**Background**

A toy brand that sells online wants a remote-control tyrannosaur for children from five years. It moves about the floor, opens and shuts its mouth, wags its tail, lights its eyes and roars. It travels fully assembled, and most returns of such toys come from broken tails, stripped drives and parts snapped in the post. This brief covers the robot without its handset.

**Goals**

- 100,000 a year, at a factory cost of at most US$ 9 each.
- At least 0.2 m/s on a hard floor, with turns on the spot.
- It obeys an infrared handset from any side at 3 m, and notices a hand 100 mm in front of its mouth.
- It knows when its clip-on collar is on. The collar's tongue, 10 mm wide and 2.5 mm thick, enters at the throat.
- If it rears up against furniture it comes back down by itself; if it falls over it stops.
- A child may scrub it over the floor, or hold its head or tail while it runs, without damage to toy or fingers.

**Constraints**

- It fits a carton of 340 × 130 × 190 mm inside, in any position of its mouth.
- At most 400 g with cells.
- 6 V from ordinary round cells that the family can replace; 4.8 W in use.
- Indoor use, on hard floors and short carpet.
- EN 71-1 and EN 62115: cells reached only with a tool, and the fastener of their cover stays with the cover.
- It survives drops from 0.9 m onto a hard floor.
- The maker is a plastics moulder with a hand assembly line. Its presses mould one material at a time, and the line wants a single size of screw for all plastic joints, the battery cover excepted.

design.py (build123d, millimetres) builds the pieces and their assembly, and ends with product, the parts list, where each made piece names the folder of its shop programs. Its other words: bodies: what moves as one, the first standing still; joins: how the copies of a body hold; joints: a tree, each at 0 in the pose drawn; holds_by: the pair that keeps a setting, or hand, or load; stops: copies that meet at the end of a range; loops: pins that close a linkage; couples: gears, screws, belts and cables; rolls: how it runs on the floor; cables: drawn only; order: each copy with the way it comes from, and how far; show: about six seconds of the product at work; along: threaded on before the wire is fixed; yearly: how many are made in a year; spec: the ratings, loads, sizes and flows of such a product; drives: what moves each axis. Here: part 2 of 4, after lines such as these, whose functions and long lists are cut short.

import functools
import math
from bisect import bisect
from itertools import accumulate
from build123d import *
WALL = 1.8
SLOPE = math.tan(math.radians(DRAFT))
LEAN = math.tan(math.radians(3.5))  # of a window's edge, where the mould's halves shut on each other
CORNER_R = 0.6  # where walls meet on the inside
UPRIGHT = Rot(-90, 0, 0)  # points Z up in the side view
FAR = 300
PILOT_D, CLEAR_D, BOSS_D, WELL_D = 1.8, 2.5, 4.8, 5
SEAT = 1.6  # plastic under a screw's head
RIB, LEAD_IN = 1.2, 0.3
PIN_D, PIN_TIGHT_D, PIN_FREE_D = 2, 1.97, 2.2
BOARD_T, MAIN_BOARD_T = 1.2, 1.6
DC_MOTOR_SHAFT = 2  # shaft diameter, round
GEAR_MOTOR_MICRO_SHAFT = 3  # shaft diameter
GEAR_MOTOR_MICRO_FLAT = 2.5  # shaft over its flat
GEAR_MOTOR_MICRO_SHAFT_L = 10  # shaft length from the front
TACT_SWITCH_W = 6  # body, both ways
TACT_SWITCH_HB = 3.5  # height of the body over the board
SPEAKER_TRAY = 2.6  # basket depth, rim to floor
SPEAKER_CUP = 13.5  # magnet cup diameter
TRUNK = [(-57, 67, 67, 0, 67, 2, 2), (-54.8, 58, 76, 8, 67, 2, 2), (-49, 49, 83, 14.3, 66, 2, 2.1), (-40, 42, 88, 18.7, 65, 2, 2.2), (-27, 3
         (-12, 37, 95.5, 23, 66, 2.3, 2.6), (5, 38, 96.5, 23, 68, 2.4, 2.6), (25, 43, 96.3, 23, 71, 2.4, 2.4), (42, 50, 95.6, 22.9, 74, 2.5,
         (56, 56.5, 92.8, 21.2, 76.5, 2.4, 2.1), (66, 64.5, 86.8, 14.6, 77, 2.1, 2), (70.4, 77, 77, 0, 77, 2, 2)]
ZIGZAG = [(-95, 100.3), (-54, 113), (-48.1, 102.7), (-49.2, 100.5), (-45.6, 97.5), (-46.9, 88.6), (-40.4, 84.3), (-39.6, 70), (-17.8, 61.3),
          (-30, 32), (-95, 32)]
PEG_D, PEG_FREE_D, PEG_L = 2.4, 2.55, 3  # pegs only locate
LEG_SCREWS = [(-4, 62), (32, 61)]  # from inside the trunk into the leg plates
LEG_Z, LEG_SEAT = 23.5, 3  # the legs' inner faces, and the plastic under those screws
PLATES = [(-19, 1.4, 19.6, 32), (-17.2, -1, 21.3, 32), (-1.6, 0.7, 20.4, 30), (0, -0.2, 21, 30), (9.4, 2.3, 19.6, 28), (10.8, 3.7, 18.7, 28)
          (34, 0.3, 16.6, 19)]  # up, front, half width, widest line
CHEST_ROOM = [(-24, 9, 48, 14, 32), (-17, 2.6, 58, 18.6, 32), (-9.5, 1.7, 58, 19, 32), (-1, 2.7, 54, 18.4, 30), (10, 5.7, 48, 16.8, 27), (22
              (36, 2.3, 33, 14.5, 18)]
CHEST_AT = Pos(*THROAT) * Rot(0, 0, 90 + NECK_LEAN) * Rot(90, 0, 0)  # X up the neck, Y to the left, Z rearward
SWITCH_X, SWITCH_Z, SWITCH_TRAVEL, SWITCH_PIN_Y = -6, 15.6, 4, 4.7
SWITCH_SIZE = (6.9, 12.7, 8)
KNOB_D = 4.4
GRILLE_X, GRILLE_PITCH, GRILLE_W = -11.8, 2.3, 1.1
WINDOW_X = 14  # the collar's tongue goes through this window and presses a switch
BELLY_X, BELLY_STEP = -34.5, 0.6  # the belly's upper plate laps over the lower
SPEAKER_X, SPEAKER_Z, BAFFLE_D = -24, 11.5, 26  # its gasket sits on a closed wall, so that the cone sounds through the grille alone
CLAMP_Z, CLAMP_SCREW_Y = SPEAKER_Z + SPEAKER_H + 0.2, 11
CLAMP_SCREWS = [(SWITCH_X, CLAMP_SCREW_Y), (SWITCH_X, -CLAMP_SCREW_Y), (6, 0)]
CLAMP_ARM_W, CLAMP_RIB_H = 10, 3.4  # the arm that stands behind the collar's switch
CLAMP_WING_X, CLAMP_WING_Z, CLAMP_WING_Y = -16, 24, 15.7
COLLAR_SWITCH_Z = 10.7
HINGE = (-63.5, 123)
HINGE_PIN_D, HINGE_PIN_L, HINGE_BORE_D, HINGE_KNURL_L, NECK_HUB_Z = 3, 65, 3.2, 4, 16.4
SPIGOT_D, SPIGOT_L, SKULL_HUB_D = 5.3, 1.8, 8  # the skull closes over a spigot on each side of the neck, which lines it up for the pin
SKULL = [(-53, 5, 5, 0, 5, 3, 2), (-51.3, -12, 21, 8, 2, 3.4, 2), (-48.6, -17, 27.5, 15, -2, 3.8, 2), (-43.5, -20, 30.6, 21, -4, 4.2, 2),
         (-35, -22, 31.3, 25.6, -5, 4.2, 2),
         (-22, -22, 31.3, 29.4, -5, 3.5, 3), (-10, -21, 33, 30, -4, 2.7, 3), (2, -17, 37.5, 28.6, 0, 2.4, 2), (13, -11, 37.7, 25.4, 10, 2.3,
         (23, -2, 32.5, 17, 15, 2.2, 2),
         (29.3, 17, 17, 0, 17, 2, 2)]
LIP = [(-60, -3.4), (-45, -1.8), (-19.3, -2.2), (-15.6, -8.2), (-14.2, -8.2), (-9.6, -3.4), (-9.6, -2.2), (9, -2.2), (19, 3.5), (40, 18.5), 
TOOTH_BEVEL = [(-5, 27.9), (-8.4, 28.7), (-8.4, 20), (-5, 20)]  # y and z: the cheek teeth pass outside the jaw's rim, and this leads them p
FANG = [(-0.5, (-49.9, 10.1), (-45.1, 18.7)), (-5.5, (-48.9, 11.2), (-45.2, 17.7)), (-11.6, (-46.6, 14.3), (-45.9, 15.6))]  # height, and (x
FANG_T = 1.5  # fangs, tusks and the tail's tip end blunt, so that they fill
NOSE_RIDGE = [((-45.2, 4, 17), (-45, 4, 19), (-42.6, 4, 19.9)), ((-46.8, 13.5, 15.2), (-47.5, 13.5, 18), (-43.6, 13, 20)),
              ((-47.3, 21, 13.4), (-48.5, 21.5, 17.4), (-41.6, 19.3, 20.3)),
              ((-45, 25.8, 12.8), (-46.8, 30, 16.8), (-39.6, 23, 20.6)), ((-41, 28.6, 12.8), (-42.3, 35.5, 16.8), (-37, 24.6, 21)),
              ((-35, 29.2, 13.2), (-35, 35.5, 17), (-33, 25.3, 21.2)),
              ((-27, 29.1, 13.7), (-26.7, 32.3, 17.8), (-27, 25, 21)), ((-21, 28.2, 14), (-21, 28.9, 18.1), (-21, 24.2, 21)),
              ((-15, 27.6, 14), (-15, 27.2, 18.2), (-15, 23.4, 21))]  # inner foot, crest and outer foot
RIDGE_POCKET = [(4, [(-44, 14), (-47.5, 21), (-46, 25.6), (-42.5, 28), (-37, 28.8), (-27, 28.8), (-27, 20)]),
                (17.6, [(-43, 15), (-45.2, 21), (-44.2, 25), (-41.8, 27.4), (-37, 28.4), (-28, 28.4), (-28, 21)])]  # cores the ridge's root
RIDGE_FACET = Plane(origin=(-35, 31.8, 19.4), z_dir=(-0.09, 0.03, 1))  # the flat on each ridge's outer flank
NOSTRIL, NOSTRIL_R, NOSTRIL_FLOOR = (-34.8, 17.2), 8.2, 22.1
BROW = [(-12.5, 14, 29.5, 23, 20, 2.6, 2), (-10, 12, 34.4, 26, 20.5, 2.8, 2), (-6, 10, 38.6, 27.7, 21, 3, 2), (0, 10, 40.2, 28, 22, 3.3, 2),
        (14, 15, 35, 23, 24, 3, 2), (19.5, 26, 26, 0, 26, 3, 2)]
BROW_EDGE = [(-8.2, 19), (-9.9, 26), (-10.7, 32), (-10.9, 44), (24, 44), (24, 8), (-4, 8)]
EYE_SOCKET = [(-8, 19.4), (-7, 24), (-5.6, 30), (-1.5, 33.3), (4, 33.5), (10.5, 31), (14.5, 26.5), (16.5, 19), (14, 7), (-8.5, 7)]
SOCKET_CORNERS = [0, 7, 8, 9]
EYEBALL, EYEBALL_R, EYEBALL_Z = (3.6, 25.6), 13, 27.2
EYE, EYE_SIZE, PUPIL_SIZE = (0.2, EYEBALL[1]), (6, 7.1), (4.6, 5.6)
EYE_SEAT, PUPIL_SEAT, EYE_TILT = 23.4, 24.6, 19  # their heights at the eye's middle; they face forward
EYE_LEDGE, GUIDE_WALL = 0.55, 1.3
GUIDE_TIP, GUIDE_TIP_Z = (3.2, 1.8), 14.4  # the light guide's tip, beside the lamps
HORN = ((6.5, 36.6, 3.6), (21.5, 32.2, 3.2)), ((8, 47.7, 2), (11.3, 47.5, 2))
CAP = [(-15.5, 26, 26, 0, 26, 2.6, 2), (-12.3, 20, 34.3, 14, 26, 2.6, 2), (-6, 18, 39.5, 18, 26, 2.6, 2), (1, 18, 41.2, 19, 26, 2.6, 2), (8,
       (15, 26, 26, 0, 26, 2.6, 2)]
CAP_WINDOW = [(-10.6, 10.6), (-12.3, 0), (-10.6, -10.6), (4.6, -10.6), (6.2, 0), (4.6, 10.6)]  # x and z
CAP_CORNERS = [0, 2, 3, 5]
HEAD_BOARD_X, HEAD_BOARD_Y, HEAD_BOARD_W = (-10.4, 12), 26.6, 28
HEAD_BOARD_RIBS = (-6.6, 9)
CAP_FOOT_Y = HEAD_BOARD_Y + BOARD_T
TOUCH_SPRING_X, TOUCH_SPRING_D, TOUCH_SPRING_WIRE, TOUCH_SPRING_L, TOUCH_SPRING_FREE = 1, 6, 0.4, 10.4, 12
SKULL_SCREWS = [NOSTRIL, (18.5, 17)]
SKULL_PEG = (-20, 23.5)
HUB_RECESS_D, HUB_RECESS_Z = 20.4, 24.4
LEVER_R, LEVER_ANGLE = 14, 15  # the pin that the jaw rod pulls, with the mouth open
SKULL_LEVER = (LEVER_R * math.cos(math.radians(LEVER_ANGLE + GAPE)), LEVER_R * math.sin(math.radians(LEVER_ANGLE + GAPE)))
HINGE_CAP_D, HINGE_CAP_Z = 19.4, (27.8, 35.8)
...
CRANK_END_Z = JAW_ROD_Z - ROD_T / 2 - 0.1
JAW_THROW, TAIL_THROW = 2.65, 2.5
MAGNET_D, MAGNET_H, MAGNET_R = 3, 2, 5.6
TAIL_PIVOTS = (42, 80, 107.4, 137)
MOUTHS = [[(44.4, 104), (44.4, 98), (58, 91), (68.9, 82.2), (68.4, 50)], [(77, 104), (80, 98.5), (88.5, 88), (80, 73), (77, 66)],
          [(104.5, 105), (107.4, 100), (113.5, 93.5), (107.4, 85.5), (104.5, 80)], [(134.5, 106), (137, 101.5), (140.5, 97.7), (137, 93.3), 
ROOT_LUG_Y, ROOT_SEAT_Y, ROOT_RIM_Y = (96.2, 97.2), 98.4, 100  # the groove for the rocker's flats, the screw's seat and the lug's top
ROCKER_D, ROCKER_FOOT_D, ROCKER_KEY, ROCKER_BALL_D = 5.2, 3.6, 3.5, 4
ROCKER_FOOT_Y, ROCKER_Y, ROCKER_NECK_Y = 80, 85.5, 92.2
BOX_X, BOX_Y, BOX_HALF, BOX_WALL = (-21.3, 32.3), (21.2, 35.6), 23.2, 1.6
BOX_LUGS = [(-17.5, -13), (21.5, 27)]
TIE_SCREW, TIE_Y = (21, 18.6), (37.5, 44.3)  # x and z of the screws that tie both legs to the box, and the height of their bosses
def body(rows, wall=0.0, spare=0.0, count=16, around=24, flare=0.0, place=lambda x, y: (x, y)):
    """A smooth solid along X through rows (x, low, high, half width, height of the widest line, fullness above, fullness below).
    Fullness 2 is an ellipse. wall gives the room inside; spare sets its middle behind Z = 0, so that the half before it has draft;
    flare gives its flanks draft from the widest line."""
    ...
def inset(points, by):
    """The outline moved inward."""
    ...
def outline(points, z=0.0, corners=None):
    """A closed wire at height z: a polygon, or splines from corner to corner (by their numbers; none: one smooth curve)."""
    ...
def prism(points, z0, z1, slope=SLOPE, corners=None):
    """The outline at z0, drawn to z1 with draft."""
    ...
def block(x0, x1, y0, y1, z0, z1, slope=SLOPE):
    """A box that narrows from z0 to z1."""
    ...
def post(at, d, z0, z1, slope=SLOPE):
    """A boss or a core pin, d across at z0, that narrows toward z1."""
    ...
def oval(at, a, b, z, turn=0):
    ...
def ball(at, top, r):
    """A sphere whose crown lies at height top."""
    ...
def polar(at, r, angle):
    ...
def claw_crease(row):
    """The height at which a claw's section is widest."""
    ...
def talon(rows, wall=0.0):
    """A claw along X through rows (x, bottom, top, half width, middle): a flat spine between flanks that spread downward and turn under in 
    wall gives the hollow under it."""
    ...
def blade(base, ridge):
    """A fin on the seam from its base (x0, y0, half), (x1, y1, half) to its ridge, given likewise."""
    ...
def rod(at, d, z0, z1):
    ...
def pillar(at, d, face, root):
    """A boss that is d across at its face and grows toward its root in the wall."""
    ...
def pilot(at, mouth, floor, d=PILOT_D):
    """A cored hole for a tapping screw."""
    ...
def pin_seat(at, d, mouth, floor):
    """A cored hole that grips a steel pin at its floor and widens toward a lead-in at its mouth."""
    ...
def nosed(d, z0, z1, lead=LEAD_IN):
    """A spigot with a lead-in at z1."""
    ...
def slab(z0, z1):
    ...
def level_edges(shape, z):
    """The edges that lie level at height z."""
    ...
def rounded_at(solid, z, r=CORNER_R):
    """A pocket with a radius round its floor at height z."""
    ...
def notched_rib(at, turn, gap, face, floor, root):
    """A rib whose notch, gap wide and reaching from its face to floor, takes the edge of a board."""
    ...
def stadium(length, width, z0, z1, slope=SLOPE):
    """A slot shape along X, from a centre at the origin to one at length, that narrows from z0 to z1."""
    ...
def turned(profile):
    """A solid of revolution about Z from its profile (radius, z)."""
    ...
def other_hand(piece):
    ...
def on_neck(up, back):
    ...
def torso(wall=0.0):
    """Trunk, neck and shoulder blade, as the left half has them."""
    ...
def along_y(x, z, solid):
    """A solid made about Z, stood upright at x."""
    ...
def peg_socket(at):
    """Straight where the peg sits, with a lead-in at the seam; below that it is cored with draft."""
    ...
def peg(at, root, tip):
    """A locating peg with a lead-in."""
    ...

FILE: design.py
def make_chest():
    """Throat plates and belly in one shell, drawn in the chest's own frame."""
    flat = CHEST_AT.inverse()
    with BuildPart() as baffle:
        add([pillar((SPEAKER_X, 0), BAFFLE_D + 2 * RIB, SPEAKER_Z, -2), block(SPEAKER_X - 6, SPEAKER_X + 7.5, -20, 20, SPEAKER_Z, -2, -SLOPE)])
        add(post((SPEAKER_X, 0), BAFFLE_D, SPEAKER_Z, -2), mode=Mode.SUBTRACT)
    with BuildPart() as room:
        add(flat * body(TRUNK, WALL, count=22))
        add(flat * body(CHEST_ROOM, place=on_neck, count=12))
        add([baffle.part, *[pillar(at, BOSS_D, CLAMP_Z, -2) for at in CLAMP_SCREWS]], mode=Mode.SUBTRACT)
        add([block(SWITCH_X + s * 2.9, SWITCH_X + s * 4.1, -5.5, 5.5, SWITCH_Z - SWITCH_SIZE[2], -2, -SLOPE) for s in (-1, 1)], mode=Mode.SUBTRACT)  # rails of the knob
        add([notched_rib((WINDOW_X, s * 2.2), 90, TACT_SWITCH_W + 0.2, COLLAR_SWITCH_Z - 0.4, COLLAR_SWITCH_Z - TACT_SWITCH_HB - 0.25, 0) for s in (-1, 1)],
            mode=Mode.SUBTRACT)
    with BuildPart() as chest:
        add(flat * body(TRUNK, count=22))
        add([flat * plates(PLATES), flat * body(TRUNK, -BELLY_STEP, count=22) & block(BELLY_X, PLATES[1][0] + 0.3, -40, 40, -5, 45, -2 * SLOPE)])
        add(flat * prism(inset(ZIGZAG, 0.1), -40, 40, 0), mode=Mode.INTERSECT)
        add(room.part, mode=Mode.SUBTRACT)
        add([pilot(at, CLAMP_Z, CLAMP_Z - depth) for at, depth in zip(CLAMP_SCREWS, (8, 8, 12))], mode=Mode.SUBTRACT)
        slots = [(SWITCH_X, SWITCH_TRAVEL + 0.6, KNOB_D + 0.4, 4.5), *[(GRILLE_X - k * GRILLE_PITCH, 7 - k / 2, GRILLE_W, SPEAKER_Z + 1) for k in range(3)]]
        add([Pos(x, -run / 2) * Rot(0, 0, 90) * stadium(run, width, -2, back, -0.6 * SLOPE) for x, run, width, back in slots], mode=Mode.SUBTRACT)
        add(block(WINDOW_X - 1.6, WINDOW_X + 1.6, -6, 6, 0, 7.5, 0), mode=Mode.SUBTRACT)
    return chest.part


def plates(rows):
    """The throat plates, with straight bevels between them."""
    bows = [Edge.make_spline([(*on_neck(up, widest - (widest - front) * math.cos(a)), half * math.sin(a)) for a in (k * math.pi / 12 for k in range(-8, 9))],
                             parameters=list(range(17)))
            for up, front, half, widest in rows]
    return Solid.make_loft([Wire([bow, Edge.make_line(bow @ 1, bow @ 0)]) for bow in bows], ruled=True)


def tooth(rows, thick):
    """A flat tooth through rows (y, inner edge (x, z), outer edge (x, z)); its back lies toward the mouth."""
    sections = []
    for y, (x0, z0), (x1, z1) in rows:
        a, b = Vector(x0, y, z0), Vector(x1, y, z1)
        back = Vector(z1 - z0, 0, x0 - x1).normalized() * thick
        sections.append(Wire.make_polygon([a, b, b + back, a + back]))
    return Solid.make_loft(sections, ruled=True)


def ridge(rows):
    """A rounded crest through rows of three points."""
    return Solid.make_loft([Wire([Edge.make_spline(list(row), parameters=[0, 1, 2]), Edge.make_line(row[2], row[0])]) for row in rows])


def ridge_pocket(more=0.0):
    return Solid.make_loft([outline(inset(points, -more), z + more, [0, 5, 6]) for z, points in RIDGE_POCKET], ruled=True)


def eyeball(proud=0.0, at=EYEBALL):
    return ball(at, EYEBALL_Z + proud, EYEBALL_R + proud)


def eye_plug(at, size, more, seat):
    """An oval that stands on a tilted seat."""
    return ellipse_post(at, [v + more for v in size], 16, 34, -SLOPE * (more > 1)).split(Plane((Pos(*at, seat) * Rot(0, -EYE_TILT, 0))), Keep.TOP)


@functools.cache
def cranium(wall=0.0):
    return body(SKULL, wall, 4, 22, 32)


@functools.cache
def brow(wall=0.0):
    return body(BROW, wall, 4, 14, 28) & prism(inset(BROW_EDGE, wall), -1 - wall, 40, corners=[0, 3, 4, 5, 6])


def cap_window(by, y0, y1, slope=SLOPE):
    return upright_prism(inset(CAP_WINDOW, by), y0, y1, slope, CAP_CORNERS)


def cap_opening():
    """The skull's window for the cap. Its ends lean away from the seam"""
    return cap_window(-0.15, CAP_FOOT_Y - 0.05, 50, 0) + block(CAP_WINDOW[1][0] - 0.45, CAP_WINDOW[4][0] + 0.45, CAP_FOOT_Y + 1, 49, -1, 3.5, 2 * LEAN)


def ellipse_post(at, size, z0, z1, slope=SLOPE):
    less = slope * abs(z1 - z0)
    return Solid.make_loft([oval(at, *size, z0), oval(at, size[0] - less, size[1] - less, z1)], ruled=True)


def upright_prism(points, y0, y1, slope=SLOPE, corners=None):
    """An outline of (x, z) points, drawn from height y0 to y1."""
    return UPRIGHT * prism([(x, -z) for x, z in points], y0, y1, slope, corners)


@functools.cache
def skull_shell():
    """What both halves of the skull share."""
    with BuildPart() as skin:
        add(brow())
        add(prism(EYE_SOCKET, 19, 40, -0.12, SOCKET_CORNERS), mode=Mode.SUBTRACT)
        add(cranium())
        add(eyeball() & prism(inset(EYE_SOCKET, -0.3), 18, 40, -0.12, SOCKET_CORNERS))
        add(ridge(NOSE_RIDGE).split(RIDGE_FACET, Keep.BOTTOM))
        add(blade(*HORN))
        add(ball(NOSTRIL, NOSTRIL_FLOOR + 2 * NOSTRIL_R, NOSTRIL_R), mode=Mode.SUBTRACT)
    with BuildPart() as room:
        add(cranium(WALL))
        add(brow(WALL) & block(-12, 12.5, 27, 45, -4, 17.2))
        add(ridge_pocket())
        add(Pos(*EYEBALL) * turned([(0, -1), (9, -1), (8.6, 19.5), (5, 23.6), (0, 24.8)]))  # behind the eye
        add(eye_plug(EYE, EYE_SIZE, 1.3, EYE_SEAT - 1.5), mode=Mode.SUBTRACT)
        add([ball(NOSTRIL, NOSTRIL_FLOOR + 2 * NOSTRIL_R + WALL, NOSTRIL_R + WALL),
             pillar((0, 0), HUB_RECESS_D + 3.2, HUB_RECESS_Z - WALL, 40) & block(-20, 20, -3.1, 20, 20, 41, -SLOPE)], mode=Mode.SUBTRACT)
        add([pillar(SKULL_LEVER, 4.4, ROD_T / 2 + 0.2, 40)], mode=Mode.SUBTRACT)
        add([notched_rib((x, HEAD_BOARD_Y + gap / 2 - 0.05), 0, gap, HEAD_BOARD_W / 2 - 3, HEAD_BOARD_W / 2 - 0.9, 30)
             for x, gap in zip(HEAD_BOARD_RIBS, (BOARD_T + 1.35, BOARD_T + 0.15))], mode=Mode.SUBTRACT)
    return skin.part, room.part


def skull_half(inside, holes):
    (skin, common_room), hub = skull_shell(), NECK_HUB_Z + 0.25
    with BuildPart() as room:
        add(common_room)
        add(inside, mode=Mode.SUBTRACT)
    with BuildPart() as half:
        add(skin)
        add(room.part, mode=Mode.SUBTRACT)
        add(slab(-FAR, 0), mode=Mode.SUBTRACT)
        add(prism(LIP, -1, 40, -SLOPE), mode=Mode.SUBTRACT)
        add([hub_recess(), Plane.YZ * prism(TOOTH_BEVEL, LIP[2][0] - 1, LIP[5][0], 0)], mode=Mode.SUBTRACT)
        add([pillar((0, 0), SKULL_HUB_D, hub, HUB_RECESS_Z), tooth(FANG, FANG_T)])
        add([bore(SPIGOT_D + 0.25, hub, hub + SPIGOT_L), pillar((0, 0), HINGE_BORE_D, hub, HUB_RECESS_Z), bore(HINGE_BORE_D + 0.3, HUB_RECESS_Z, HUB_RECESS_Z - 0.5),
             pin_seat(SKULL_LEVER, PIN_TIGHT_D, ROD_T / 2 + 0.2, GEAR_PIN_L / 2 + 0.1)], mode=Mode.SUBTRACT)
        add([eye_plug(EYE, EYE_SIZE, 0.1, EYE_SEAT), light_hole()], mode=Mode.SUBTRACT)
        add(cap_opening(), mode=Mode.SUBTRACT)
        add(holes, mode=Mode.SUBTRACT)
    return half.part


def hub_recess():
    """Room for the jaw's ear, with a bevel round the hinge cap."""
    r = HUB_RECESS_D / 2
    return turned([(0, HUB_RECESS_Z), (r, HUB_RECESS_Z), (r + 0.2, 27.6), (r + 4, 32), (0, 32)])


def light_hole():
    return ellipse_post(EYE, [v - EYE_LEDGE for v in EYE_SIZE], 26, 16)


def make_skull_left():
    bosses = [pillar(at, BOSS_D, -1, 40) for at in (*SKULL_SCREWS, SKULL_PEG)]
    return skull_half(bosses, [*[pilot(at, -0.5, 14) for at in SKULL_SCREWS], peg_socket(SKULL_PEG)])


def make_skull_right():
    bosses = [*[pillar(at, WELL_D + 2.4, -1, 40) for at in SKULL_SCREWS], pillar(SKULL_PEG, BOSS_D - 1, -1, 40)]
    with BuildPart() as half:
        add(skull_half(bosses, [hole for at in SKULL_SCREWS for hole in (pillar(at, WELL_D, SEAT, 40), rod(at, CLEAR_D, -1, SEAT + 1))]))
        add(peg(SKULL_PEG, 0, -PEG_L))
    return other_hand(half.part)


def make_forehead_cap():
    """The touch cap, black to the eye and clear to the handset's infrared. It stands on the head board, and its two feet share the board's notches."""
    x = HEAD_BOARD_RIBS[0]
    with BuildPart() as hollow:
        add(body(CAP, 1.4, count=12))
        add(cap_window(1.3, CAP_FOOT_Y - 1, 45), mode=Mode.INTERSECT)
        fillet([edge for edge in hollow.edges() if edge.center().Y > CAP_FOOT_Y], CORNER_R)
        add(along_y(TOUCH_SPRING_X, 0, stadium(5, TOUCH_SPRING_D + 1, CAP_FOOT_Y + TOUCH_SPRING_L, 45, 0)), mode=Mode.SUBTRACT)  # flat for the touch spring
    with BuildPart() as cap:
        add(body(CAP, count=12))
        add(cap_window(0, CAP_FOOT_Y, 45), mode=Mode.INTERSECT)
        add(block(x - 2, x + 2, CAP_FOOT_Y, CAP_FOOT_Y + 1.2, 1.1 - HEAD_BOARD_W / 2, HEAD_BOARD_W / 2 - 1.1, 0))
        add(hollow.part, mode=Mode.SUBTRACT)
    return cap.part


def funnel(tip, z, size, seat):
    """An oval cone from its tip at height z to an oval on a tilted seat."""
    mouth = oval((0, 0), size[1], size[0] / math.cos(math.radians(EYE_TILT)), 0, 90)
    return Solid.make_loft([Wire([Edge.make_ellipse(*tip)]).translate((0, 0, z)), Pos(0, 0, seat) * Rot(0, -EYE_TILT, 0) * mouth], ruled=True)


def make_eye_ring():
    """A light guide: the lamps shine into the tip of a hollow funnel, whose wall leads the light round the pupil to the frosted ring."""
    with BuildPart() as ring:
        add(eye_plug((0, 0), EYE_SIZE, 0, EYE_SEAT))
        add(eyeball(0.4, (EYEBALL[0] - EYE[0], 0)), mode=Mode.INTERSECT)
        add(funnel(GUIDE_TIP, GUIDE_TIP_Z, [v - EYE_LEDGE - 0.15 for v in EYE_SIZE], EYE_SEAT + 0.05))
        add([eye_plug((0, 0), PUPIL_SIZE, 0.05, PUPIL_SEAT),
             funnel([v - GUIDE_WALL + 0.1 for v in GUIDE_TIP], GUIDE_TIP_Z + 2, [v - 0.5 for v in PUPIL_SIZE], PUPIL_SEAT + 0.05)], mode=Mode.SUBTRACT)
    return ring.part


def make_pupil():
    with BuildPart() as pupil:
        add(eye_plug((0, 0), PUPIL_SIZE, 0, PUPIL_SEAT))
        add(eyeball(0.55, (EYEBALL[0] - EYE[0], 0)), mode=Mode.INTERSECT)
    return pupil.part


def make_hinge_cap():
    r, (z0, z1) = HINGE_CAP_D / 2, HINGE_CAP_Z
    with BuildPart() as cap:
        with BuildSketch(Plane.XZ):
            with BuildLine():
                rim = Polyline((r - 2.6, z1), (r - 3, z1), (r - 4.7, z1 - 1.1), (0, z1 - 1.1), (0, z1 - 2.7), (HINGE_PIN_D / 2 - 0.02, z1 - 2.7),
                               (HINGE_PIN_D / 2 - 0.02, z0 + 0.3),
                               (HINGE_PIN_D / 2 + 0.3, z0), (3, z0), (3.1, z1 - 2.7), (r - 3, z1 - 2.5), (r - 1.7, z1 - 4), (r - 1.5, z0), (r, z0), (r - 0.1, z1 - 4.2))
                TangentArc(rim @ 1, rim @ 0, tangent=rim % 1)
            make_face()
        revolve(axis=Axis.Z)
    return cap.part


@functools.cache
def jaw_hull(wall=0.0):
    return body(JAW, wall, count=20, around=32, flare=0.001)


def throat_notch():
    return plates([(up, front - 0.25, half + 0.25, widest) for up, front, half, widest in PLATES[-2:]])


def jaw_profile(by=0.0):
    """The jaw from the side: chin, tusk, rim and ear."""
    return prism(inset(JAW_SIDE, by), -60, 60, 0, JAW_CORNERS) + rod(HINGE, EAR_D - 2 * by, -60, 60)

def make_jaw():
    """The silver lower jaw with its two tusks. Its ears take the hinge pin, and its notch bears on the throat."""
    with BuildPart() as room:
        add(jaw_hull(WALL))
        add([along_y(x, z, pillar((0, 0), WELL_D + 2.4, FLOOR_BOSS_Y, 95)) for x, z in FLOOR_SCREWS], mode=Mode.SUBTRACT)
        add([along_y(JAW_BOARD_X - BOARD_T / 2, s * (JAW_BOARD_W / 2 - 3), notched_rib((0, 0), 90, BOARD_T + 0.15, JAW_BOARD_Y[0] + 4, JAW_BOARD_Y[0] + 0.95, 95))
             for s in (-1, 1)], mode=Mode.SUBTRACT)
        add([along_y(0, s * KEY_RIB_Z, block(*KEY_RIB_X, -RIB / 2, RIB / 2, KEY_Y, 95, -0.6 * SLOPE)) for s in (-1, 1)], mode=Mode.SUBTRACT)
    with BuildPart() as jaw:
        add(jaw_hull())
        add(prism(CHIN, -40, 40, 0, [0, 4, 5, 6, 7]) - jaw_hull(CHIN_STEP), mode=Mode.SUBTRACT)
        add(room.part, mode=Mode.SUBTRACT)
        add(jaw_profile(), mode=Mode.INTERSECT)
        add([along_y(0, s * SHROUD_Z, block(-130, -100, -SHROUD_T / 2, SHROUD_T / 2, 118, 99, -0.6 * SLOPE)) & prism(SHROUD, -9, 9, 0) & jaw_hull(WALL / 2) for s in (-1, 1)])
        add(throat_notch(), mode=Mode.SUBTRACT)
        add([rod(HINGE, HINGE_BORE_D, -40, 40), *[post(HINGE, HINGE_BORE_D + 2, s * (JAW[-1][3] + 0.4), s * (JAW[-1][3] - 0.7), 1) for s in (-1, 1)]], mode=Mode.SUBTRACT)
        add([along_y(x, z, hole) for x, z in FLOOR_SCREWS for hole in (pillar((0, 0), WELL_D, FLOOR_BOSS_Y - SEAT, 95), rod((0, 0), CLEAR_D, 100, 115))],
            mode=Mode.SUBTRACT)
        add(block(*JAW_WINDOW), mode=Mode.SUBTRACT)
    return jaw.part


def make_mouth_floor():
    """Smoked plate that passes infrared; its tongue keys the jaw to the neck."""
    top, (x, z) = JAW_RIM_Y - 0.1, FANG_POCKET
    with BuildPart() as band:
        add(prism([(-125, CHIN_Y + 0.05), (CHIN_X - 0.15, CHIN_Y + 0.05), (CHIN_X + 0.7, top), (-125, top)], -30, 30, 0))
        add(jaw_hull(CHIN_STEP / 2), mode=Mode.INTERSECT)
        add(upright_prism(CHIN_BAND, CHIN_Y - 1, top - FLOOR_T, corners=[0, 4]), mode=Mode.SUBTRACT)
    with BuildPart() as floor:
        add(upright_prism(FLOOR_PLAN, top - FLOOR_T, top, 0))
        add(jaw_hull(WALL + 0.15), mode=Mode.INTERSECT)
        add(band.part)
        add(prism([(FLOOR_END_X - 9, KEY_Y), (-70.6, KEY_Y), (-70.6, top - 0.7), (-71.4, top - 0.2), (FLOOR_END_X - 9, top - 0.2)], -4.6, 4.6, 0))
        add([along_y(*at, pillar((0, 0), BOSS_D, FLOOR_BOSS_Y, top - 0.5)) for at in FLOOR_SCREWS])
        add([along_y(*at, pilot((0, 0), FLOOR_BOSS_Y, top - FLOOR_T, FLOOR_PILOT_D)) for at in FLOOR_SCREWS], mode=Mode.SUBTRACT)
        add([along_y(x, s * z, Rot(0, 0, -s * 60) * Pos(-2.8) * stadium(5.6, 4.8, top - 3, top + 1, 0)) for s in (-1, 1)],
            mode=Mode.SUBTRACT)  # the upper fangs close into these
        add(Pos(-120, CHIN_Y) * Rot(0, 90, 0) * Rot(0, 0, 90) * stadium(0.9, 3.6, 0, 6.5, 0), mode=Mode.SUBTRACT)  # infrared window
    return floor.part


def leg_body(levels, crown, wall, corners):
    """Thigh or foot: a drafted barrel under a spherical crown."""
    at, top, r = crown
    return (Solid.make_loft([outline(inset(points, wall), z - bool(wall) * (k == 0), corners) for k, (z, points) in enumerate(levels)],
                            ruled=True) & ball(at, top - wall, r - wall)).solid()


@functools.cache
def leg_form(wall=0.0):
    """Thigh and foot, with the thigh's rim, the heel and the sole rounded."""
    thigh, foot = leg_body(THIGH, THIGH_CROWN, wall, []), leg_body(FOOT, FOOT_CROWN, wall, FOOT_CORNERS).split(SHIN_BEVEL.offset(-wall), Keep.BOTTOM)
    rim = lambda solid: solid.faces().filter_by(GeomType.SPHERE)[0].edges()
    heel_and_sole = [edge for edge in rim(foot) if edge.center().X > 22 or edge.center().Y < 15]
    return thigh.fillet(THIGH_ROUND - wall, rim(thigh)), foot if wall else foot.fillet(FOOT_ROUND, heel_and_sole)


def foot_shadow(more, top):
    """What lies between the foot and the trunk; it leans a little more than the foot."""
    return leg_body([(z, inset(points, 2 * SLOPE * (z - LEG_Z))) for z, points in FOOT], FOOT_CROWN, -more, FOOT_CORNERS) & slab(0, top)


def leg_openings():
    """The wheel comes through the sole, toes and spur have their slots, and the hip's three slashes air the motor."""
    return [block(AXLE[0] - SOLE_OPENING, AXLE[0] + SOLE_OPENING, 8, 14.5, WHEEL_Z[1] + 1, 20, -LEAN),
            *[prism(slot, HIP_Z - 3, HIP_Z + 1, 0, [0, 2, 3, 5]) for slot in HIP_SLOTS],
            *[block(x0, x1, TONGUE_Y, TONGUE_Y + TONGUE_T, FOOT_Z + w / 2, 20, -slope) for x0, x1, w, slope in TONGUE_SLOTS]]


def pinch_rib(crest, root, y, z0, z1):
    """A crush rib along the foot's wall, from its root to its crest at these x. Its flanks have draft; its narrow crest grips, and has none."""
    return Solid.make_loft([outline([(crest, y - land), (root, y - land - flank), (root, y + land + flank), (crest, y + land)], z)
                            for z, land, flank in ((z0, 0.1 + 0.6 * SLOPE * abs(z1 - z0), 0.8), (z1, 0.1, 0.8))], ruled=True)


def pinch_ribs(inside):
    """The foot's wall is pinched between each claw's root and its lip, high and low, so that toes and spur sit firm."""
    if inside:
        return [pinch_rib(x + way * (RIB_PINCH + SLOPE * (y - TONGUE_Y)), x - way * 2.2, y, 54, PLATE_Z + 0.2)
                for (x, _), way, (_, heights) in ((TOE_LIP, 1, TOE_RIBS), (SPUR_LIP, -1, SPUR_RIBS)) for y in heights]
    return [pinch_rib(x - way * (RIB_PINCH + SLOPE * (y - widest)), x + way * 1.9, y, LEG_Z, FOOT_Z + reach)
            for x, widest, way, reach, (heights, _) in ((TOE_ROOT_X, claw_crease(MIDDLE_TOE[-1]), 1, 10, TOE_RIBS), (SPUR[0][0], claw_crease(SPUR[0]), -1, 3, SPUR_RIBS))
            for y in heights]


def flatted(d, flats, z0, z1, slope=SLOPE):
    """A motor's section, round with two flats square to X, that narrows from z0 to z1."""
    return post((0, 0), d, z0, z1, slope) & block(-flats / 2, flats / 2, -d, d, z0, z1, slope)


@functools.cache
def make_leg_left():
    """The outer shell: thigh, hip disc and foot. Its skirt reaches in to the trunk."""
    (thigh, foot), (thigh_room, foot_room), disc = leg_form(), leg_form(WALL), HIP_Z - 2.4
    with BuildPart() as room:
        add([thigh_room, foot_room.fillet(FOOT_ROUND - WALL, [edge for edge in foot_room.edges() if edge.center().Z > LEG_Z])])
        add([rounded_at(ellipse_post(HIP, [v - 1 for v in HIP_SIZE], 40, disc, 0.05), disc), GEARS_AT * block(20, 36, 0, CASE_W / 2 + 2, 11, LID_Z + LID_T + 0.3)])
        add([pillar(at, BOSS_D - 0.2, SHELL_SEAT_Z + SEAT, 60) for at in SHELL_SCREWS], mode=Mode.SUBTRACT)
        add([pillar(AXLE, 3, HUB_BOSS_Z[1] + 0.25, 60), *pinch_ribs(inside=True)], mode=Mode.SUBTRACT)
    with BuildPart() as leg:
        add(thigh)
        add(foot_shadow(0.8, LEG_Z), mode=Mode.SUBTRACT)
        add([foot & slab(LEG_Z, 60), *pinch_ribs(inside=False)])
        add([ellipse_post(HIP, [v + 1.3 for v in HIP_SIZE], HIP_Z - 4.3, HIP_Z, 0.3), post(KNEE, KNEE_D + 1, KNEE_Z - 3, KNEE_Z, 0.17)])
        add(room.part, mode=Mode.SUBTRACT)
        add(torso(-0.35)[0], mode=Mode.SUBTRACT)
        add(torso(-0.35)[2], mode=Mode.SUBTRACT)
        add([pilot(at, SHELL_SEAT_Z + SEAT, SHELL_SEAT_Z + 12) for at in SHELL_SCREWS], mode=Mode.SUBTRACT)
        add(leg_openings(), mode=Mode.SUBTRACT)
    return leg.part


def make_leg_right():
    return other_hand(make_leg_left())


def stage_z(k):
    """Inner face of the k-th large gear from the axle."""
    return GEAR_Z + k * GEAR_STEP


@functools.cache
def make_leg_plate_left():
    """The inner shell, which is also the gearbox's case and the motor's cup; it carries the wheel guard, the heel roller and the battery box."""
    back, (tie_x, tie_z), sole, above = MOTOR_Z - MOTOR_L, TIE_SCREW, SOLE_OPENING + 0.1, PLATE_Z + 1
    with BuildPart() as plan:
        add([leg_body(*form, WALL + 0.2, corners) for *form, corners in ((THIGH, THIGH_CROWN, []), (FOOT, FOOT_CROWN, FOOT_CORNERS))])
        add(slab(LEG_Z, above), mode=Mode.INTERSECT)
        add(post(GUARD, 2 * GUARD_R, LEG_Z, above) & (block(-FAR, HEEL[0], 0, 10.4, 0, FAR, 0) + block(AXLE[0] - sole - 1, HEEL[0], 0, 14, 0, FAR, 0)))
        add(Pos(*HEEL) * Rot(0, 0, 90) * stadium(7, HEEL_BOSS_D + 2, LEG_Z, above))
    with BuildPart() as walls:
        add([block(AXLE[0] + s * 7, AXLE[0] + s * sole, y, y + 1.4, LEG_Z, LID_Z - 0.1) for s, y in zip((-1, 1), SOLE_Y)])
        add([pillar(HEEL, HEEL_BOSS_D, HEEL_Z, LEG_Z + 1), block(HEEL[0] - 0.8, HEEL[0] + 0.8, HEEL[1], SOLE_Y[1] + 0.7, LEG_Z + 1, HEEL_Z - 0.3)])
        add([pillar(at, WELL_D + 2.4, SHELL_SEAT_Z + SEAT, LEG_Z + 1) for at in SHELL_SCREWS])
        add([pillar(at, BOSS_D, LEG_Z + 9.5, LEG_Z + 1) for at in LEG_SCREWS])
        add(GEARS_AT * stadium(MOTOR_X + 2, CASE_W + 2.8, LEG_Z, LID_Z))
        add([GEARS_AT * pillar(at, BOSS_D - 0.4, LID_Z, LEG_Z + 1) for at in LID_SCREWS])
    with BuildPart() as gear_room:
        add(stadium(MOTOR_X + 2, CASE_W, PLATE_Z, LID_Z + 1, -SLOPE))
        add([pillar((k * GEAR_GAP, 0), 4.2, stage_z(k - 1) - 0.35, LEG_Z + 1) for k in (2, 3)], mode=Mode.SUBTRACT)
        fillet(level_edges(gear_room.part, PLATE_Z), CORNER_R)
        add([pillar((k * GEAR_GAP, 0), 4.2 + 0.8 * (k == 0), GEAR_Z - 0.35, LEG_Z + 1) for k in (0, 1)], mode=Mode.SUBTRACT)
    with BuildPart() as plate:
        add([slab(LEG_Z, PLATE_Z), walls.part])
        fillet([edge for edge in level_edges(plate.part, PLATE_Z) if edge.length < FAR], CORNER_R)
        add(plan.part, mode=Mode.INTERSECT)
        add(walls.part)
        add([block(x0, x1, TONGUE_Y + 0.05, TONGUE_Y + TONGUE_T - 0.05, LEG_Z, FOOT_Z - w / 2)
             for x0, x1, w in ((-22, -19, TOE_TONGUE_W), (32.6, 35.8, SPUR_TONGUE_W))])  # stops of toes and spur
        add(block(tie_x - 2.5, tie_x + 2.5, TIE_Y[0] - 0.05, TIE_Y[1], LEG_Z + 0.5, tie_z - 2.5, 0.6 * SLOPE))
        add(GEARS_AT * Pos(MOTOR_X) * flatted(MOTOR_D + 3.2, MOTOR_FLATS + 3.2, LEG_Z, back - 1.3))
        fillet([edge for face in plate.faces().filter_by(Plane.XY) for wire in face.inner_wires() for edge in level_edges(wire, LEG_Z)], CORNER_R)
        add(along_y(tie_x, tie_z, pilot((0, 0), TIE_Y[0] - 0.5, TIE_Y[1] + 1)), mode=Mode.SUBTRACT)
        add(GEARS_AT * gear_room.part, mode=Mode.SUBTRACT)
        add(GEARS_AT * Pos(MOTOR_X) * rounded_at(flatted(MOTOR_D + 0.05, MOTOR_FLATS + 0.05, back, above, -SLOPE * 0.6), back, 0.5), mode=Mode.SUBTRACT)
        add(GEARS_AT * Pos(MOTOR_X) * block(-3.6, 3.6, -8, 8, 0, back + 1, 0), mode=Mode.SUBTRACT)  # for the terminals
        add([GEARS_AT * pin_seat((k * GEAR_GAP, 0), PIN_TIGHT_D, LID_Z, z if z > LEG_Z + 1 else LEG_Z - 0.1) for k, z in enumerate(GEAR_PIN_Z, 1)], mode=Mode.SUBTRACT)
        add([GEARS_AT * rod((0, 0), AXLE_BORE_D, 20, 30), *[GEARS_AT * pilot(at, LID_Z, PLATE_Z + 0.5) for at in LID_SCREWS]], mode=Mode.SUBTRACT)
        add([hole for at in SHELL_SCREWS for hole in (post(at, WELL_D, 20, SHELL_SEAT_Z), rod(at, CLEAR_D, 21, 30))], mode=Mode.SUBTRACT)
        add([*[pilot(at, LEG_Z, LEG_Z + 8) for at in LEG_SCREWS], pin_seat(HEEL, PIN_TIGHT_D, HEEL_Z, LEG_Z + 0.8)], mode=Mode.SUBTRACT)
        add([block(x0 - 0.15, x1 + 0.15, BOX_Y[0] - 0.1, BOX_Y[0] + 1.9, 20, PLATE_Z + 0.01, 0) for x0, x1 in BOX_LUGS], mode=Mode.SUBTRACT)
    return plate.part


def make_leg_plate_right():
    return other_hand(make_leg_plate_left())


def make_gearbox_lid():
    top = LID_Z + LID_T
    with BuildPart() as lid:
        add(stadium(MOTOR_X + 2, CASE_W + 2.5, LID_Z, top))
        add([post(at, BOSS_D + 0.6, LID_Z, top) for at in LID_SCREWS])
        add([pillar((k * GEAR_GAP, 0), 4.2 + 0.8 * (k == 0), face, LID_Z + 0.5) for k, face in enumerate((stage_z(2) - 0.1, stage_z(2) - 0.15, stage_z(3) - 0.15))])
        add([pillar((MOTOR_X + 1, s * 7), 2.6, MOTOR_Z, LID_Z + 0.5) for s in (-1, 1)])  # these hold the motor in its cup
        add(Pos(MOTOR_X + MOTOR_FLATS / 2) * block(-0.07, 1.7, -3, 3, LID_Z + 0.5, MOTOR_Z - 3))  # this holds its pinion in mesh
        add([rod((GEAR_GAP, 0), LID_PIN_D, 20, 45), *[Pos(k * GEAR_GAP - LID_SLOT_L / 2) * stadium(LID_SLOT_L, LID_PIN_D, 20, 45, 0) for k in (2, 3)]], mode=Mode.SUBTRACT)
        add([rod((0, 0), AXLE_BORE_D, 20, 45), rod((MOTOR_X, 0), LID_WINDOW_D, 20, 45), *[rod(at, CLEAR_D, 20, 45) for at in LID_SCREWS]], mode=Mode.SUBTRACT)
    return lid.part


def spur_gear(teeth, shift, z0, z1):
    """Involute teeth of 20 degrees. A small gear has a tooth on X, a large one a gap."""
    pitch, pressure = MODULE * teeth / 2, math.radians(20)
    base, root, tip = pitch * math.cos(pressure), pitch + MODULE * (shift - 1.25), pitch + MODULE * (shift + 0.9)
    involute = lambda r: math.tan(a := math.acos(min(base / r, 1))) - a
    half = lambda r: math.degrees((MODULE * (math.pi / 2 + 2 * shift * math.tan(pressure)) - BACKLASH / 2) / (2 * pitch) + involute(pitch) - involute(r))
    edges = []
    for k in range(teeth):
        middle = (k + 0.5 * (teeth == LARGE_TEETH)) * 360 / teeth
        spot = lambda r, side, turn=0: (*polar((0, 0), r, middle + turn + side * half(r)), z0)
        radii = (base, base + 0.4 * (tip - base), tip)
        edges += [Edge.make_line(spot(root, -1), spot(base, -1)), Edge.make_three_point_arc(*[spot(r, -1) for r in radii]), Edge.make_line(spot(tip, -1), spot(tip, 1)),
                  Edge.make_three_point_arc(*[spot(r, 1) for r in radii[::-1]]), Edge.make_line(spot(base, 1), spot(root, 1)),
                  Edge.make_line(spot(root, 1), spot(root, -1, 360 / teeth))]
    return Solid.extrude(Face(Wire(edges)), (0, 0, z1 - z0))


def bore(d, z0, z1):
    """A through bore with a lead-in at z0."""
    way = math.copysign(1, z1 - z0)
    return turned([(0, z0), (d / 2 + LEAD_IN, z0), (d / 2, z0 + LEAD_IN * way), (d / 2, z1), (0, z1)])


def make_pinion():
    with BuildPart() as pinion:
        add(spur_gear(SMALL_TEETH, SHIFT, 0, GEAR_T + 0.3))
        add(bore(DC_MOTOR_SHAFT - 0.02, 0, GEAR_T + 1), mode=Mode.SUBTRACT)
    return pinion.part


def make_cluster_gear():
    with BuildPart() as gear:
        add(spur_gear(LARGE_TEETH, -SHIFT, 0, GEAR_T))
        add(spur_gear(SMALL_TEETH, SHIFT, -GEAR_STEP - 0.1, 0))
        add(bore(PIN_D + 0.12, -GEAR_STEP - 0.1, GEAR_T + 1), mode=Mode.SUBTRACT)
    return gear.part


def make_axle_gear():
    with BuildPart() as gear:
        add(spur_gear(LARGE_TEETH, -SHIFT, 0, GEAR_T))
        add([post((0, 0), 4.5, GEAR_T, 2 * GEAR_STEP - 0.25), rod((0, 0), 4.5, -0.2, 0)])
        add(bore(AXLE_D - 0.04, -0.2, 8), mode=Mode.SUBTRACT)
    return gear.part


def clutch_nose(tip):
    """A nose with flanks at 45 degrees that points at the axle, on X."""
    return prism([(tip, -0.15), (tip + 1.2, -1.35), (tip + 1.2, 1.35), (tip, 0.15)], *CLUTCH_Z, 0)


def make_wheel_hub():
    """A dished wheel whose rim has a bead that the tyre is stretched over, with the clutch's notched ring inside."""
    r, (z0, z1), (inner, outer) = WHEEL_D / 2 - TYRE_T, WHEEL_Z, HUB_BOSS_Z
    mid, web = (z0 + z1) / 2, z1 - 2.2
    with BuildPart() as notched:
        add(rod((0, 0), 2 * CLUTCH_R, inner, web))
        add(rod((0, 0), 2 * CLUTCH_R - 3.2, inner, web), mode=Mode.SUBTRACT)
        with BuildSketch(Plane.XY.offset(inner)):
            with PolarLocations(CLUTCH_R - CLUTCH_BITE - 0.2 + 1, CLUTCH_NOTCHES):
                RegularPolygon(1, 4)
        extrude(amount=web - inner, mode=Mode.SUBTRACT)
    with BuildPart() as hub:
        add(turned([(0, inner), (2.6, inner), (2.7, web), (r - 1.2, web), (r - 1.1, z0), (r, z0), (r, mid - 1), (r + 0.7, mid), (r, mid + 1), (r, z1),
                    (r - 2, z1), (r - 2.6, z1 - 0.7), (3.3, z1 - 0.7), (2.6, z1), (2.5, outer), (0, outer)]))
        add(notched.part)
        add(bore(HUB_BORE_D, inner, AXLE_Z + AXLE_L + 0.1), mode=Mode.SUBTRACT)
    return hub.part


def make_wheel_clutch():
    """A frame of two sprung beams, each with a nose, on a spoke and a sleeve that is pressed on the axle's knurl."""
    x, y = CLUTCH_R + CLUTCH_GAP, CLUTCH_BEAM_L / 2
    with BuildPart() as clutch:
        with BuildSketch(Plane.XY.offset(CLUTCH_Z[0])):
            RectangleRounded(2 * (x + CLUTCH_BEAM_T), 2 * (y + CLUTCH_BAR), 2)
            RectangleRounded(2 * x, 2 * y, 0.8, mode=Mode.SUBTRACT)
        extrude(amount=CLUTCH_Z[1] - CLUTCH_Z[0])
        add([Rot(0, 0, angle) * clutch_nose(CLUTCH_R - CLUTCH_BITE) for angle in (0, 180)])
        add([block(-3, 3, -y - CLUTCH_BAR, y + CLUTCH_BAR, *SPOKE_Z, 0), post((0, 0), 5.6, SPOKE_Z[0], SLEEVE_Z)])
        add(bore(AXLE_D - 0.04, SLEEVE_Z, CLUTCH_Z[1]), mode=Mode.SUBTRACT)
    return clutch.part


def make_tyre():
    r, (z0, z1) = WHEEL_D / 2 - TYRE_T - TYRE_STRETCH, WHEEL_Z
    mid = (z0 + z1) / 2
    with BuildPart() as tyre:
        add(turned([(r, z0), (WHEEL_D / 2, z0), (WHEEL_D / 2, z1), (r, z1), (r, mid + 1), (r + 0.7, mid), (r, mid - 1)]))
        fillet(tyre.edges().filter_by(GeomType.CIRCLE).sort_by(SortBy.RADIUS)[-2:], 0.8)
    return tyre.part


def hooked_tongue(root, lip, width):
    """From the claw at root through the foot's wall to a lip (x of its face, top), whose ends have a lead-in."""
    (x, top), half = lip, width / 2
    way = math.copysign(1, x - root)
    back = x + way * LIP_T
    plan = [(x, 1 - half), (x + way * 0.4, -half), (back, -half), (back, half), (x + way * 0.4, half), (x, half - 1)]
    return upright_prism([(root, -half), (back, -half), (back, half), (root, half)], TONGUE_Y, TONGUE_Y + TONGUE_T) + upright_prism(plan, TONGUE_Y, top)


def hollow(rows):
    """The room under a claw, short of its tip and its root."""
    rows = sorted(rows, key=lambda r: r[3])
    (x, *rest), way = rows[-1], math.copysign(1, rows[0][0] - rows[-1][0])
    return talon([*rows[2:-1], (x + 1.5 * way, *rest)], 1.6)


def make_toes():
    """Three claws on one root; the same piece serves both feet."""
    claws = [MIDDLE_TOE, SIDE_TOE, [(*row[:4], -row[4]) for row in SIDE_TOE]]
    root = MIDDLE_TOE[-1][0]
    with BuildPart() as toes:
        add([talon(rows) for rows in claws])
        add(Solid.make_loft([Wire.make_polygon([(x + lean * (y - claw_crease(MIDDLE_TOE[-1])), y, z) for z, y in TOE_ROOT])
                             for x, lean in ((root - 2.6, SLOPE), (TOE_ROOT_X, -SLOPE))], ruled=True))
        add(hooked_tongue(root, TOE_LIP, TOE_TONGUE_W))
        add([hollow(rows) for rows in claws], mode=Mode.SUBTRACT)
    return toes.part


def make_spur():
    with BuildPart() as spur:
        add(talon(SPUR))
        add(hooked_tongue(SPUR[0][0] + 1, SPUR_LIP, SPUR_TONGUE_W))
        add(hollow(SPUR), mode=Mode.SUBTRACT)
    return spur.part


def make_shoulder_ring():
    """A smoked cone with a stepped face and the arm's stops; two pegs key it to the trunk, and the arm clamps it there."""
    r, top, z0, z1, seat, bore_r = RING_D / 2, RING_TOP_D / 2, RING_Z, RING_TOP_Z, ARM_HUB_Z[0], STEM_D / 2 + 0.2
    key = [block(bore_r + 0.8, RING_KEY_R, -RIB / 2, RIB / 2, z0, seat - 1, -SLOPE), pillar((RING_KEY_R, 0), PEG_D + 0.2, z0, seat - 1),
           peg((RING_KEY_R, 0), z0, z0 - WALL),
           block(4.2, top - 2.9, -STOP_W / 2, STOP_W / 2, seat - 0.5, seat + STOP_H, 0)]
    with BuildPart() as ring:
        add(turned([(r, z0), (r - 0.3, z0 + 6), (top + 0.5, z1 - 0.8), (top, z1), (top - 1, z1), (top - 1.3, z1 - 1.2), (top - 2.9, z1 - 1.2), (top - 3.1, seat),
                    (bore_r + 0.2, seat),
                    (bore_r, z0), (bore_r + 1.2, z0), (bore_r + 1.5, seat - 1.6), (top - 0.9, seat - 1.6), (r - 1.9, z0 + 6), (r - 1.6, z0)]))
        fillet(level_edges(ring.part, seat - 1.6), CORNER_R)
        add([Rot(0, 0, angle) * solid for angle in RING_KEYS for solid in key])
    return ring.part


@functools.cache
def arm_blank():
    """The left arm as it is moulded: shoulder hub, upper arm and forearm cover in one, hollow toward the body."""
    r, (z0, z1), (rise, band_z), (inner, widest, outer) = ARM_HUB_D / 2, ARM_HUB_Z, FOREARM_BAND, UPPER_ARM_Z
    forearm = lambda wall: Pos(0, 0, FOREARM_Z) * body(FOREARM, wall, count=14)
    flank = [polar(polar((0, 0), STOP_W / 2, s * (90 + ARM_SWING)), reach, s * ARM_SWING) for s in (1, -1) for reach in (3.7, 8)[::s]]
    stud = turned([(0, SPINE), (PEG_D / 2, SPINE), (PEG_D / 2, -SPINE / 2), (PEG_D / 2 - 0.2, -SPINE / 2 - STAKE_L), (0, -SPINE / 2 - STAKE_L)])
    with BuildPart() as pocket:
        add(prism(FOREARM_HOLLOW, FOREARM_INSIDE_Z - 1, FOREARM_Z + 6, 0.06, []))
        add(forearm(1.5) + slab(20, FOREARM_Z - 0.5), mode=Mode.INTERSECT)
    with BuildPart() as arm:
        add([forearm(0), forearm(-rise) & (slab(20, band_z) + prism(CUFF, FOREARM_Z, 45))])
        add([prism(FOREARM_EDGE, 20, 50, 0), slab(20, FOREARM_INSIDE_Z)], mode=Mode.SUBTRACT)
        add([prism(inset(UPPER_ARM, -0.5), widest, z, 0.25) for z in (inner, outer)])
        add(Pos(*SHOULDER) * turned([(0, z0), (r - 0.1, z0), (r, FOREARM_Z), (r - 0.1, z1 - 1.6), (r - 1.8, z1), (0.8, z1), (0.6, z1 - 0.3), (0, z1 - 0.3)]))
        add(post(SHOULDER, ARM_HUB_D - 3.2, z0 - 1, z1 - 2, 1.5 * SLOPE), mode=Mode.SUBTRACT)
        add([Pos(*SHOULDER) * Rot(0, 0, angle) * prism(flank, z0 - 1, z0 + STOP_H + 0.2, 0) for angle in RING_KEYS], mode=Mode.SUBTRACT)
        add(pillar(SHOULDER, STEM_D, STEM_END_Z, z1 - 1.5))
        add([pilot(SHOULDER, STEM_END_Z, z1 - 6), pocket.part], mode=Mode.SUBTRACT)
        add([solid for at in HAND_PEGS for solid in (pillar(at, 3.4, HAND_Z + SPINE / 2, FOREARM_Z + 5.7), Pos(*at, HAND_Z) * stud)])
    return arm.part


@functools.cache
def make_arm_left():
    """With its two studs heat-staked over the hand."""
    face = HAND_Z - SPINE / 2
    with BuildPart() as arm:
        add(arm_blank())
        add([rod(at, PEG_D + 0.2, face - STAKE_H, face - STAKE_L - 0.1) for at in HAND_PEGS], mode=Mode.SUBTRACT)
        add([post(at, STAKE_D, face, face - STAKE_H, (STAKE_D - STAKE_TOP_D) / 2 / STAKE_H) for at in HAND_PEGS])
    return arm.part


def make_arm_right():
    return other_hand(make_arm_left())


def make_hand():
    """Claw, thumb and knuckle spike: a blade with faceted flanks, alike on both sides."""
    with BuildPart() as hand:
        add(prism(HAND, -SPINE / 2, SPINE / 2, 0, [0, 1, 2, 3, 4, 7, 8, 9, 10, 11, 12, 13, 14, 15, 16]))
        for half, foot, top in HAND_FACETS:
            add([Solid.make_loft([outline(foot, s * SPINE / 2), outline(top, s * half)], ruled=True) for s in (-1, 1)])
        add([rod(at, PEG_FREE_D, -5, 5) for at in HAND_PEGS], mode=Mode.SUBTRACT)
    return hand.part


def make_switch_knob():
    lever = SWITCH_Z - SWITCH_SIZE[2]
    with BuildPart() as knob:
        add(turned([(0, -3), (KNOB_D / 2 - 0.7, -3), (KNOB_D / 2 - 0.15, -2.4), (KNOB_D / 2, 3.5), (0, 3.5)]))
        add(block(-2.7, 2.7, -3.3, 3.3, lever - 0.2, 3.3))
        add([block(-1.6, 1.6, -2.1, 2.1, lever - 3.2, lever, 0), post((0, 0), 1.8, lever, -1.4)], mode=Mode.SUBTRACT)
    return knob.part


def wing_span():
    """The width of the chest clamp's wings, whose edges lean."""
    return block(CLAMP_WING_X - 3.5, CLAMP_WING_X + 3.5, -FAR, FAR, CLAMP_WING_Z + SEAT + 0.1, CLAMP_Z - 1, -LEAN)

def make_chest_clamp():
    """Holds the speaker and both switches against the chest; its wings sit in both halves of the trunk."""
    w, l, _ = SWITCH_SIZE
    back, side, waist, top = CLAMP_Z + SEAT, CLAMP_SCREW_Y + 3, CLAMP_SCREW_Y - 0.5, CLAMP_WING_Z + SEAT
    end, arm = WINDOW_X + 2.4, CLAMP_ARM_W / 2
    edge = [(end, arm), (4, arm), (0, side), (SWITCH_X - 3, side), (CLAMP_WING_X + 4.5, waist), (CLAMP_WING_X - 4.5, waist), (SPEAKER_X - 8, 5)]
    wing = [(waist - 1.4, CLAMP_Z + 0.3), (waist + 0.1, CLAMP_Z + 0.3), (waist + 0.9, CLAMP_WING_Z), (CLAMP_WING_Y, CLAMP_WING_Z), (CLAMP_WING_Y, top),
            (waist - 0.5, top)]
    with BuildPart() as clamp:
        add(prism([*edge, *[(x, -y) for x, y in edge[::-1]]], CLAMP_Z, back, 0))
        add(post((SPEAKER_X, 0), SPEAKER_CUP + 2.8, CLAMP_Z + 1, SPEAKER_Z + SPEAKER_TRAY + 0.5))  # a ring bears on the speaker's basket, either side of its terminals
        add([rod((SPEAKER_X, 0), SPEAKER_CUP + 0.3, 10, CLAMP_Z), block(SPEAKER_X - 3.2, SPEAKER_X + 3.2, -12, 12, 10, CLAMP_Z, 0)], mode=Mode.SUBTRACT)
        add(block(SWITCH_X - w / 2 - 1.2, SWITCH_X + w / 2 + 1.2, -l / 2 - 1.3, l / 2 + 1.3, CLAMP_Z, SWITCH_Z - 2, 0))
        add([block(SWITCH_X - w / 2 - 0.1, SWITCH_X + w / 2 + 0.1, -l / 2 - 0.1, l / 2 + 0.1, 5, SWITCH_Z, 0),
             block(SWITCH_X - 1.2, SWITCH_X + 1.2, -5.7, 5.7, 10, 25, 0)], mode=Mode.SUBTRACT)
        add([Plane.YZ * prism([(s * y, z) for y, z in wing], -FAR, 0, 0) & wing_span() for s in (-1, 1)])
        add([block(SWITCH_X + 2.5, WINDOW_X + 1, s * (arm - 0.2), s * (arm - 1.7), back, back + CLAMP_RIB_H) for s in (-1, 1)])
        add(block(CLAMP_SCREWS[2][0] + 3.2, end, -0.8, 0.8, CLAMP_Z, COLLAR_SWITCH_Z))  # bears on the back of the collar's switch
        add(notched_rib((WINDOW_X, 0), 0, TACT_SWITCH_W + 0.15, COLLAR_SWITCH_Z - 1.8, COLLAR_SWITCH_Z, CLAMP_Z))  # and this holds it sideways
        add([rod(at, CLEAR_D, 10, 25) for at in CLAMP_SCREWS], mode=Mode.SUBTRACT)
    return clamp.part


def make_motor_bracket():
    """A hat over the action motor's gearbox, screwed to the left half of the trunk."""
    ears = [(x - CRANK[0], y - CRANK[1]) for x, y in BRACKET_SCREWS]
    w, h, t = ACTION_W / 2 + CORNER_R, ACTION_H / 2 + CORNER_R, BRACKET_WALL
    out = BEAD_D / 2 + 0.05 - CORNER_R
    beads = [at for s in (-1, 1) for at in ((s * (w + out), 0), (BEAD_X, s * (h + out)), (-BEAD_X, s * (h + out)))]
    with BuildPart() as pocket:
        add(block(-w, w, -h, h, ACTION_Z, 1, -SLOPE))
        fillet([edge for edge in pocket.edges() if edge.center().Z < 0], CORNER_R)
        add([post(at, BEAD_D, ACTION_Z - 0.1, 2) for at in beads], mode=Mode.SUBTRACT)
    with BuildPart() as bracket:
        add(block(-w - t - 0.1, w + t + 0.1, -h - t - 0.1, h + t + 0.1, 0, ACTION_Z - t))
        fillet([edge for edge in bracket.edges() if edge.center().Z < -1], CORNER_R + t)
        add(Pos(*ears[0]) * Rot(0, 0, 90) * stadium(math.dist(*ears), 5.6, 0, -SEAT))
        add([pocket.part, rod((0, 0), 4.2, -20, 0), *[rod(at, CLEAR_D, -5, 1) for at in ears]], mode=Mode.SUBTRACT)
    return bracket.part


def jaw_link():
    """The middle of the jaw sheave and the skull's pin, with the mouth open: the crank then stands at dead centre."""
    pin = polar(HINGE, LEVER_R, LEVER_ANGLE)
    way = math.degrees(math.atan2(pin[1] - CRANK[1], pin[0] - CRANK[0]))
    return polar(CRANK, -JAW_THROW, way), pin, way


def tail_link():
    """The middle of the tail sheave and the rocker's ball, with the tail straight."""
    end = (TAIL_PIVOTS[0], ROCKER_Y)
    return polar(CRANK, TAIL_THROW, math.degrees(math.atan2(end[1] - CRANK[1], end[0] - CRANK[0])) + 89), end


def d_section(more, z0, z1, slope=0):
    """The action motor's shaft, so much larger across, with its flat toward -Y."""
    d, flat = GEAR_MOTOR_MICRO_SHAFT + more, GEAR_MOTOR_MICRO_FLAT + more
    return post((0, 0), d, z0, z1, slope) & block(-d, d, d / 2 - flat, d, z0, z1, slope)


def make_crank():
    """Two eccentric sheaves either side of a flange. Its D bore slides on, is clocked by the flat, and grips only just before its floor meets the shaft."""
    floor = ACTION_Z - GEAR_MOTOR_MICRO_SHAFT_L
    jaw, tail = [(x - CRANK[0], y - CRANK[1]) for x, y in (jaw_link()[0], tail_link()[0])]
    inner, flange = TAIL_ROD_Z + ROD_T / 2 + 0.15, (TAIL_ROD_Z - ROD_T / 2 - 0.15, JAW_ROD_Z + ROD_T / 2 + 0.15)
    with BuildPart() as crank:
        add([Pos(*tail) * nosed(SHEAVE_D, flange[0], inner, 0.5), rod((0, 0), SHEAVE_D + 2 * JAW_THROW + 1.4, *flange), Pos(*jaw) * nosed(SHEAVE_D, flange[1], CRANK_END_Z, 0.5)])
        add(nosed(CRANK_HUB_D, CRANK_END_Z, CRANK_END_Z - 3.2))
        add([d_section(-0.04, floor, floor + CRANK_GRIP), d_section(0.06, floor + CRANK_GRIP, inner), d_section(0.06 + 2 * LEAD_IN, inner, inner - LEAD_IN, 1)],
            mode=Mode.SUBTRACT)
        add(rod(polar((0, 0), -MAGNET_R, jaw_link()[2]), MAGNET_D - 0.08, -25, CRANK_END_Z + MAGNET_H), mode=Mode.SUBTRACT)
        add(post(polar(tail, 2.6, math.degrees(math.atan2(tail[1], tail[0]))), 3.6, 0, flange[0] - 0.2), mode=Mode.SUBTRACT)
    return crank.part


def bow(length, z0, z1):
    """A shank's middle line, drawn on XY with Y for its height: level at its strap, over its crest and level at its eye."""
    with BuildLine() as line:
        FilletPolyline((SHEAVE_D / 2, z0), (BOW_FROM, z0), ((BOW_FROM + length - BOW_TO) / 2, BOW_Z), (length - BOW_TO, z1), (length - 1, z1), radius=BOW_R)
    return line.wire()


def link(length, eye_d, z0, z1, skew=0):
    """A bowed rod from the strap round its sheave to its eye; skew swings the shank about the eye."""
    with BuildPart() as shank:
        with BuildSketch(Plane.XZ):
            make_face(bow(length, z0, z1).offset_2d(BOW_T / 2).edges())
        extrude(amount=BOW_W / 2, both=True)
    with BuildPart() as part:
        add(shank.part.rotate(Axis((length, 0, 0), (0, 0, 1)), skew))
        for x, d, z in ((0, SHEAVE_D + 0.25, z0), (length, eye_d, z1)):
            add(rod((x, 0), d + 3.4, z - ROD_T / 2, z + ROD_T / 2))
            add([rod((x, 0), d, z - 2, z + 2), *[Pos(x) * bore(d, z + s * ROD_T / 2, z) for s in (-1, 1)]], mode=Mode.SUBTRACT)
    return part.part


def make_jaw_rod():
    return link(math.dist(*jaw_link()[:2]), PIN_FREE_D, JAW_ROD_Z, 0, JAW_ROD_SKEW)


def make_tail_rod():
    return link(math.dist(*tail_link()), ROCKER_BALL_D + 0.2, TAIL_ROD_Z, TAIL_ROD_Z)


def make_tail_rocker():
    """An upright shaft in the rump, drawn about Z: the tail rod pushes its ball, a collar keeps the rod there, and its two flats drive the first sleeve."""
    top, reach, r, foot = ROOT_LUG_Y[1], -TAIL_ROD_Z, ROCKER_D / 2, ROCKER_FOOT_D / 2
    with BuildPart() as rocker:
        add(turned([(0, ROCKER_FOOT_Y - 2.5), (foot - 0.3, ROCKER_FOOT_Y - 2.5), (foot, ROCKER_FOOT_Y - 2.2), (foot, ROCKER_FOOT_Y), (r + 0.5, ROCKER_FOOT_Y),
                    (r + 0.65, ROCKER_Y), (r + 0.5, ROCKER_NECK_Y),
                    (r, ROCKER_NECK_Y), (r - 0.1, top), (0, top)]))
        add([block(-5, 5, s * ROCKER_KEY / 2, s * 5, ROOT_LUG_Y[0], 110, 0) for s in (-1, 1)], mode=Mode.SUBTRACT)
        add(Pos(0, 0, ROCKER_Y) * UPRIGHT * turned([(0, 0), (1.9, 0), (1.7, reach - 3.7), (2.7, reach - 3.6), (2.7, reach - 2.5), (1.3, reach - 2.4), (1.1, reach),
                                                    (0, reach)]))
        add(Pos(0, reach, ROCKER_Y) * UPRIGHT * Solid.make_sphere(ROCKER_BALL_D / 2, angle1=-80, angle2=60))
        add(pilot((0, 0), top, ROCKER_Y - 2), mode=Mode.SUBTRACT)
    return rocker.part


def ahead(k, by=0.0):
    """All that lies before the k-th sleeve's mouth."""
    mouth = MOUTHS[k]
    return prism([*[(x + by, y) for x, y in mouth], (0, mouth[-1][1]), (0, mouth[0][1])], -40, 40, 0, [0, 1, 3, 4, 5, 6])
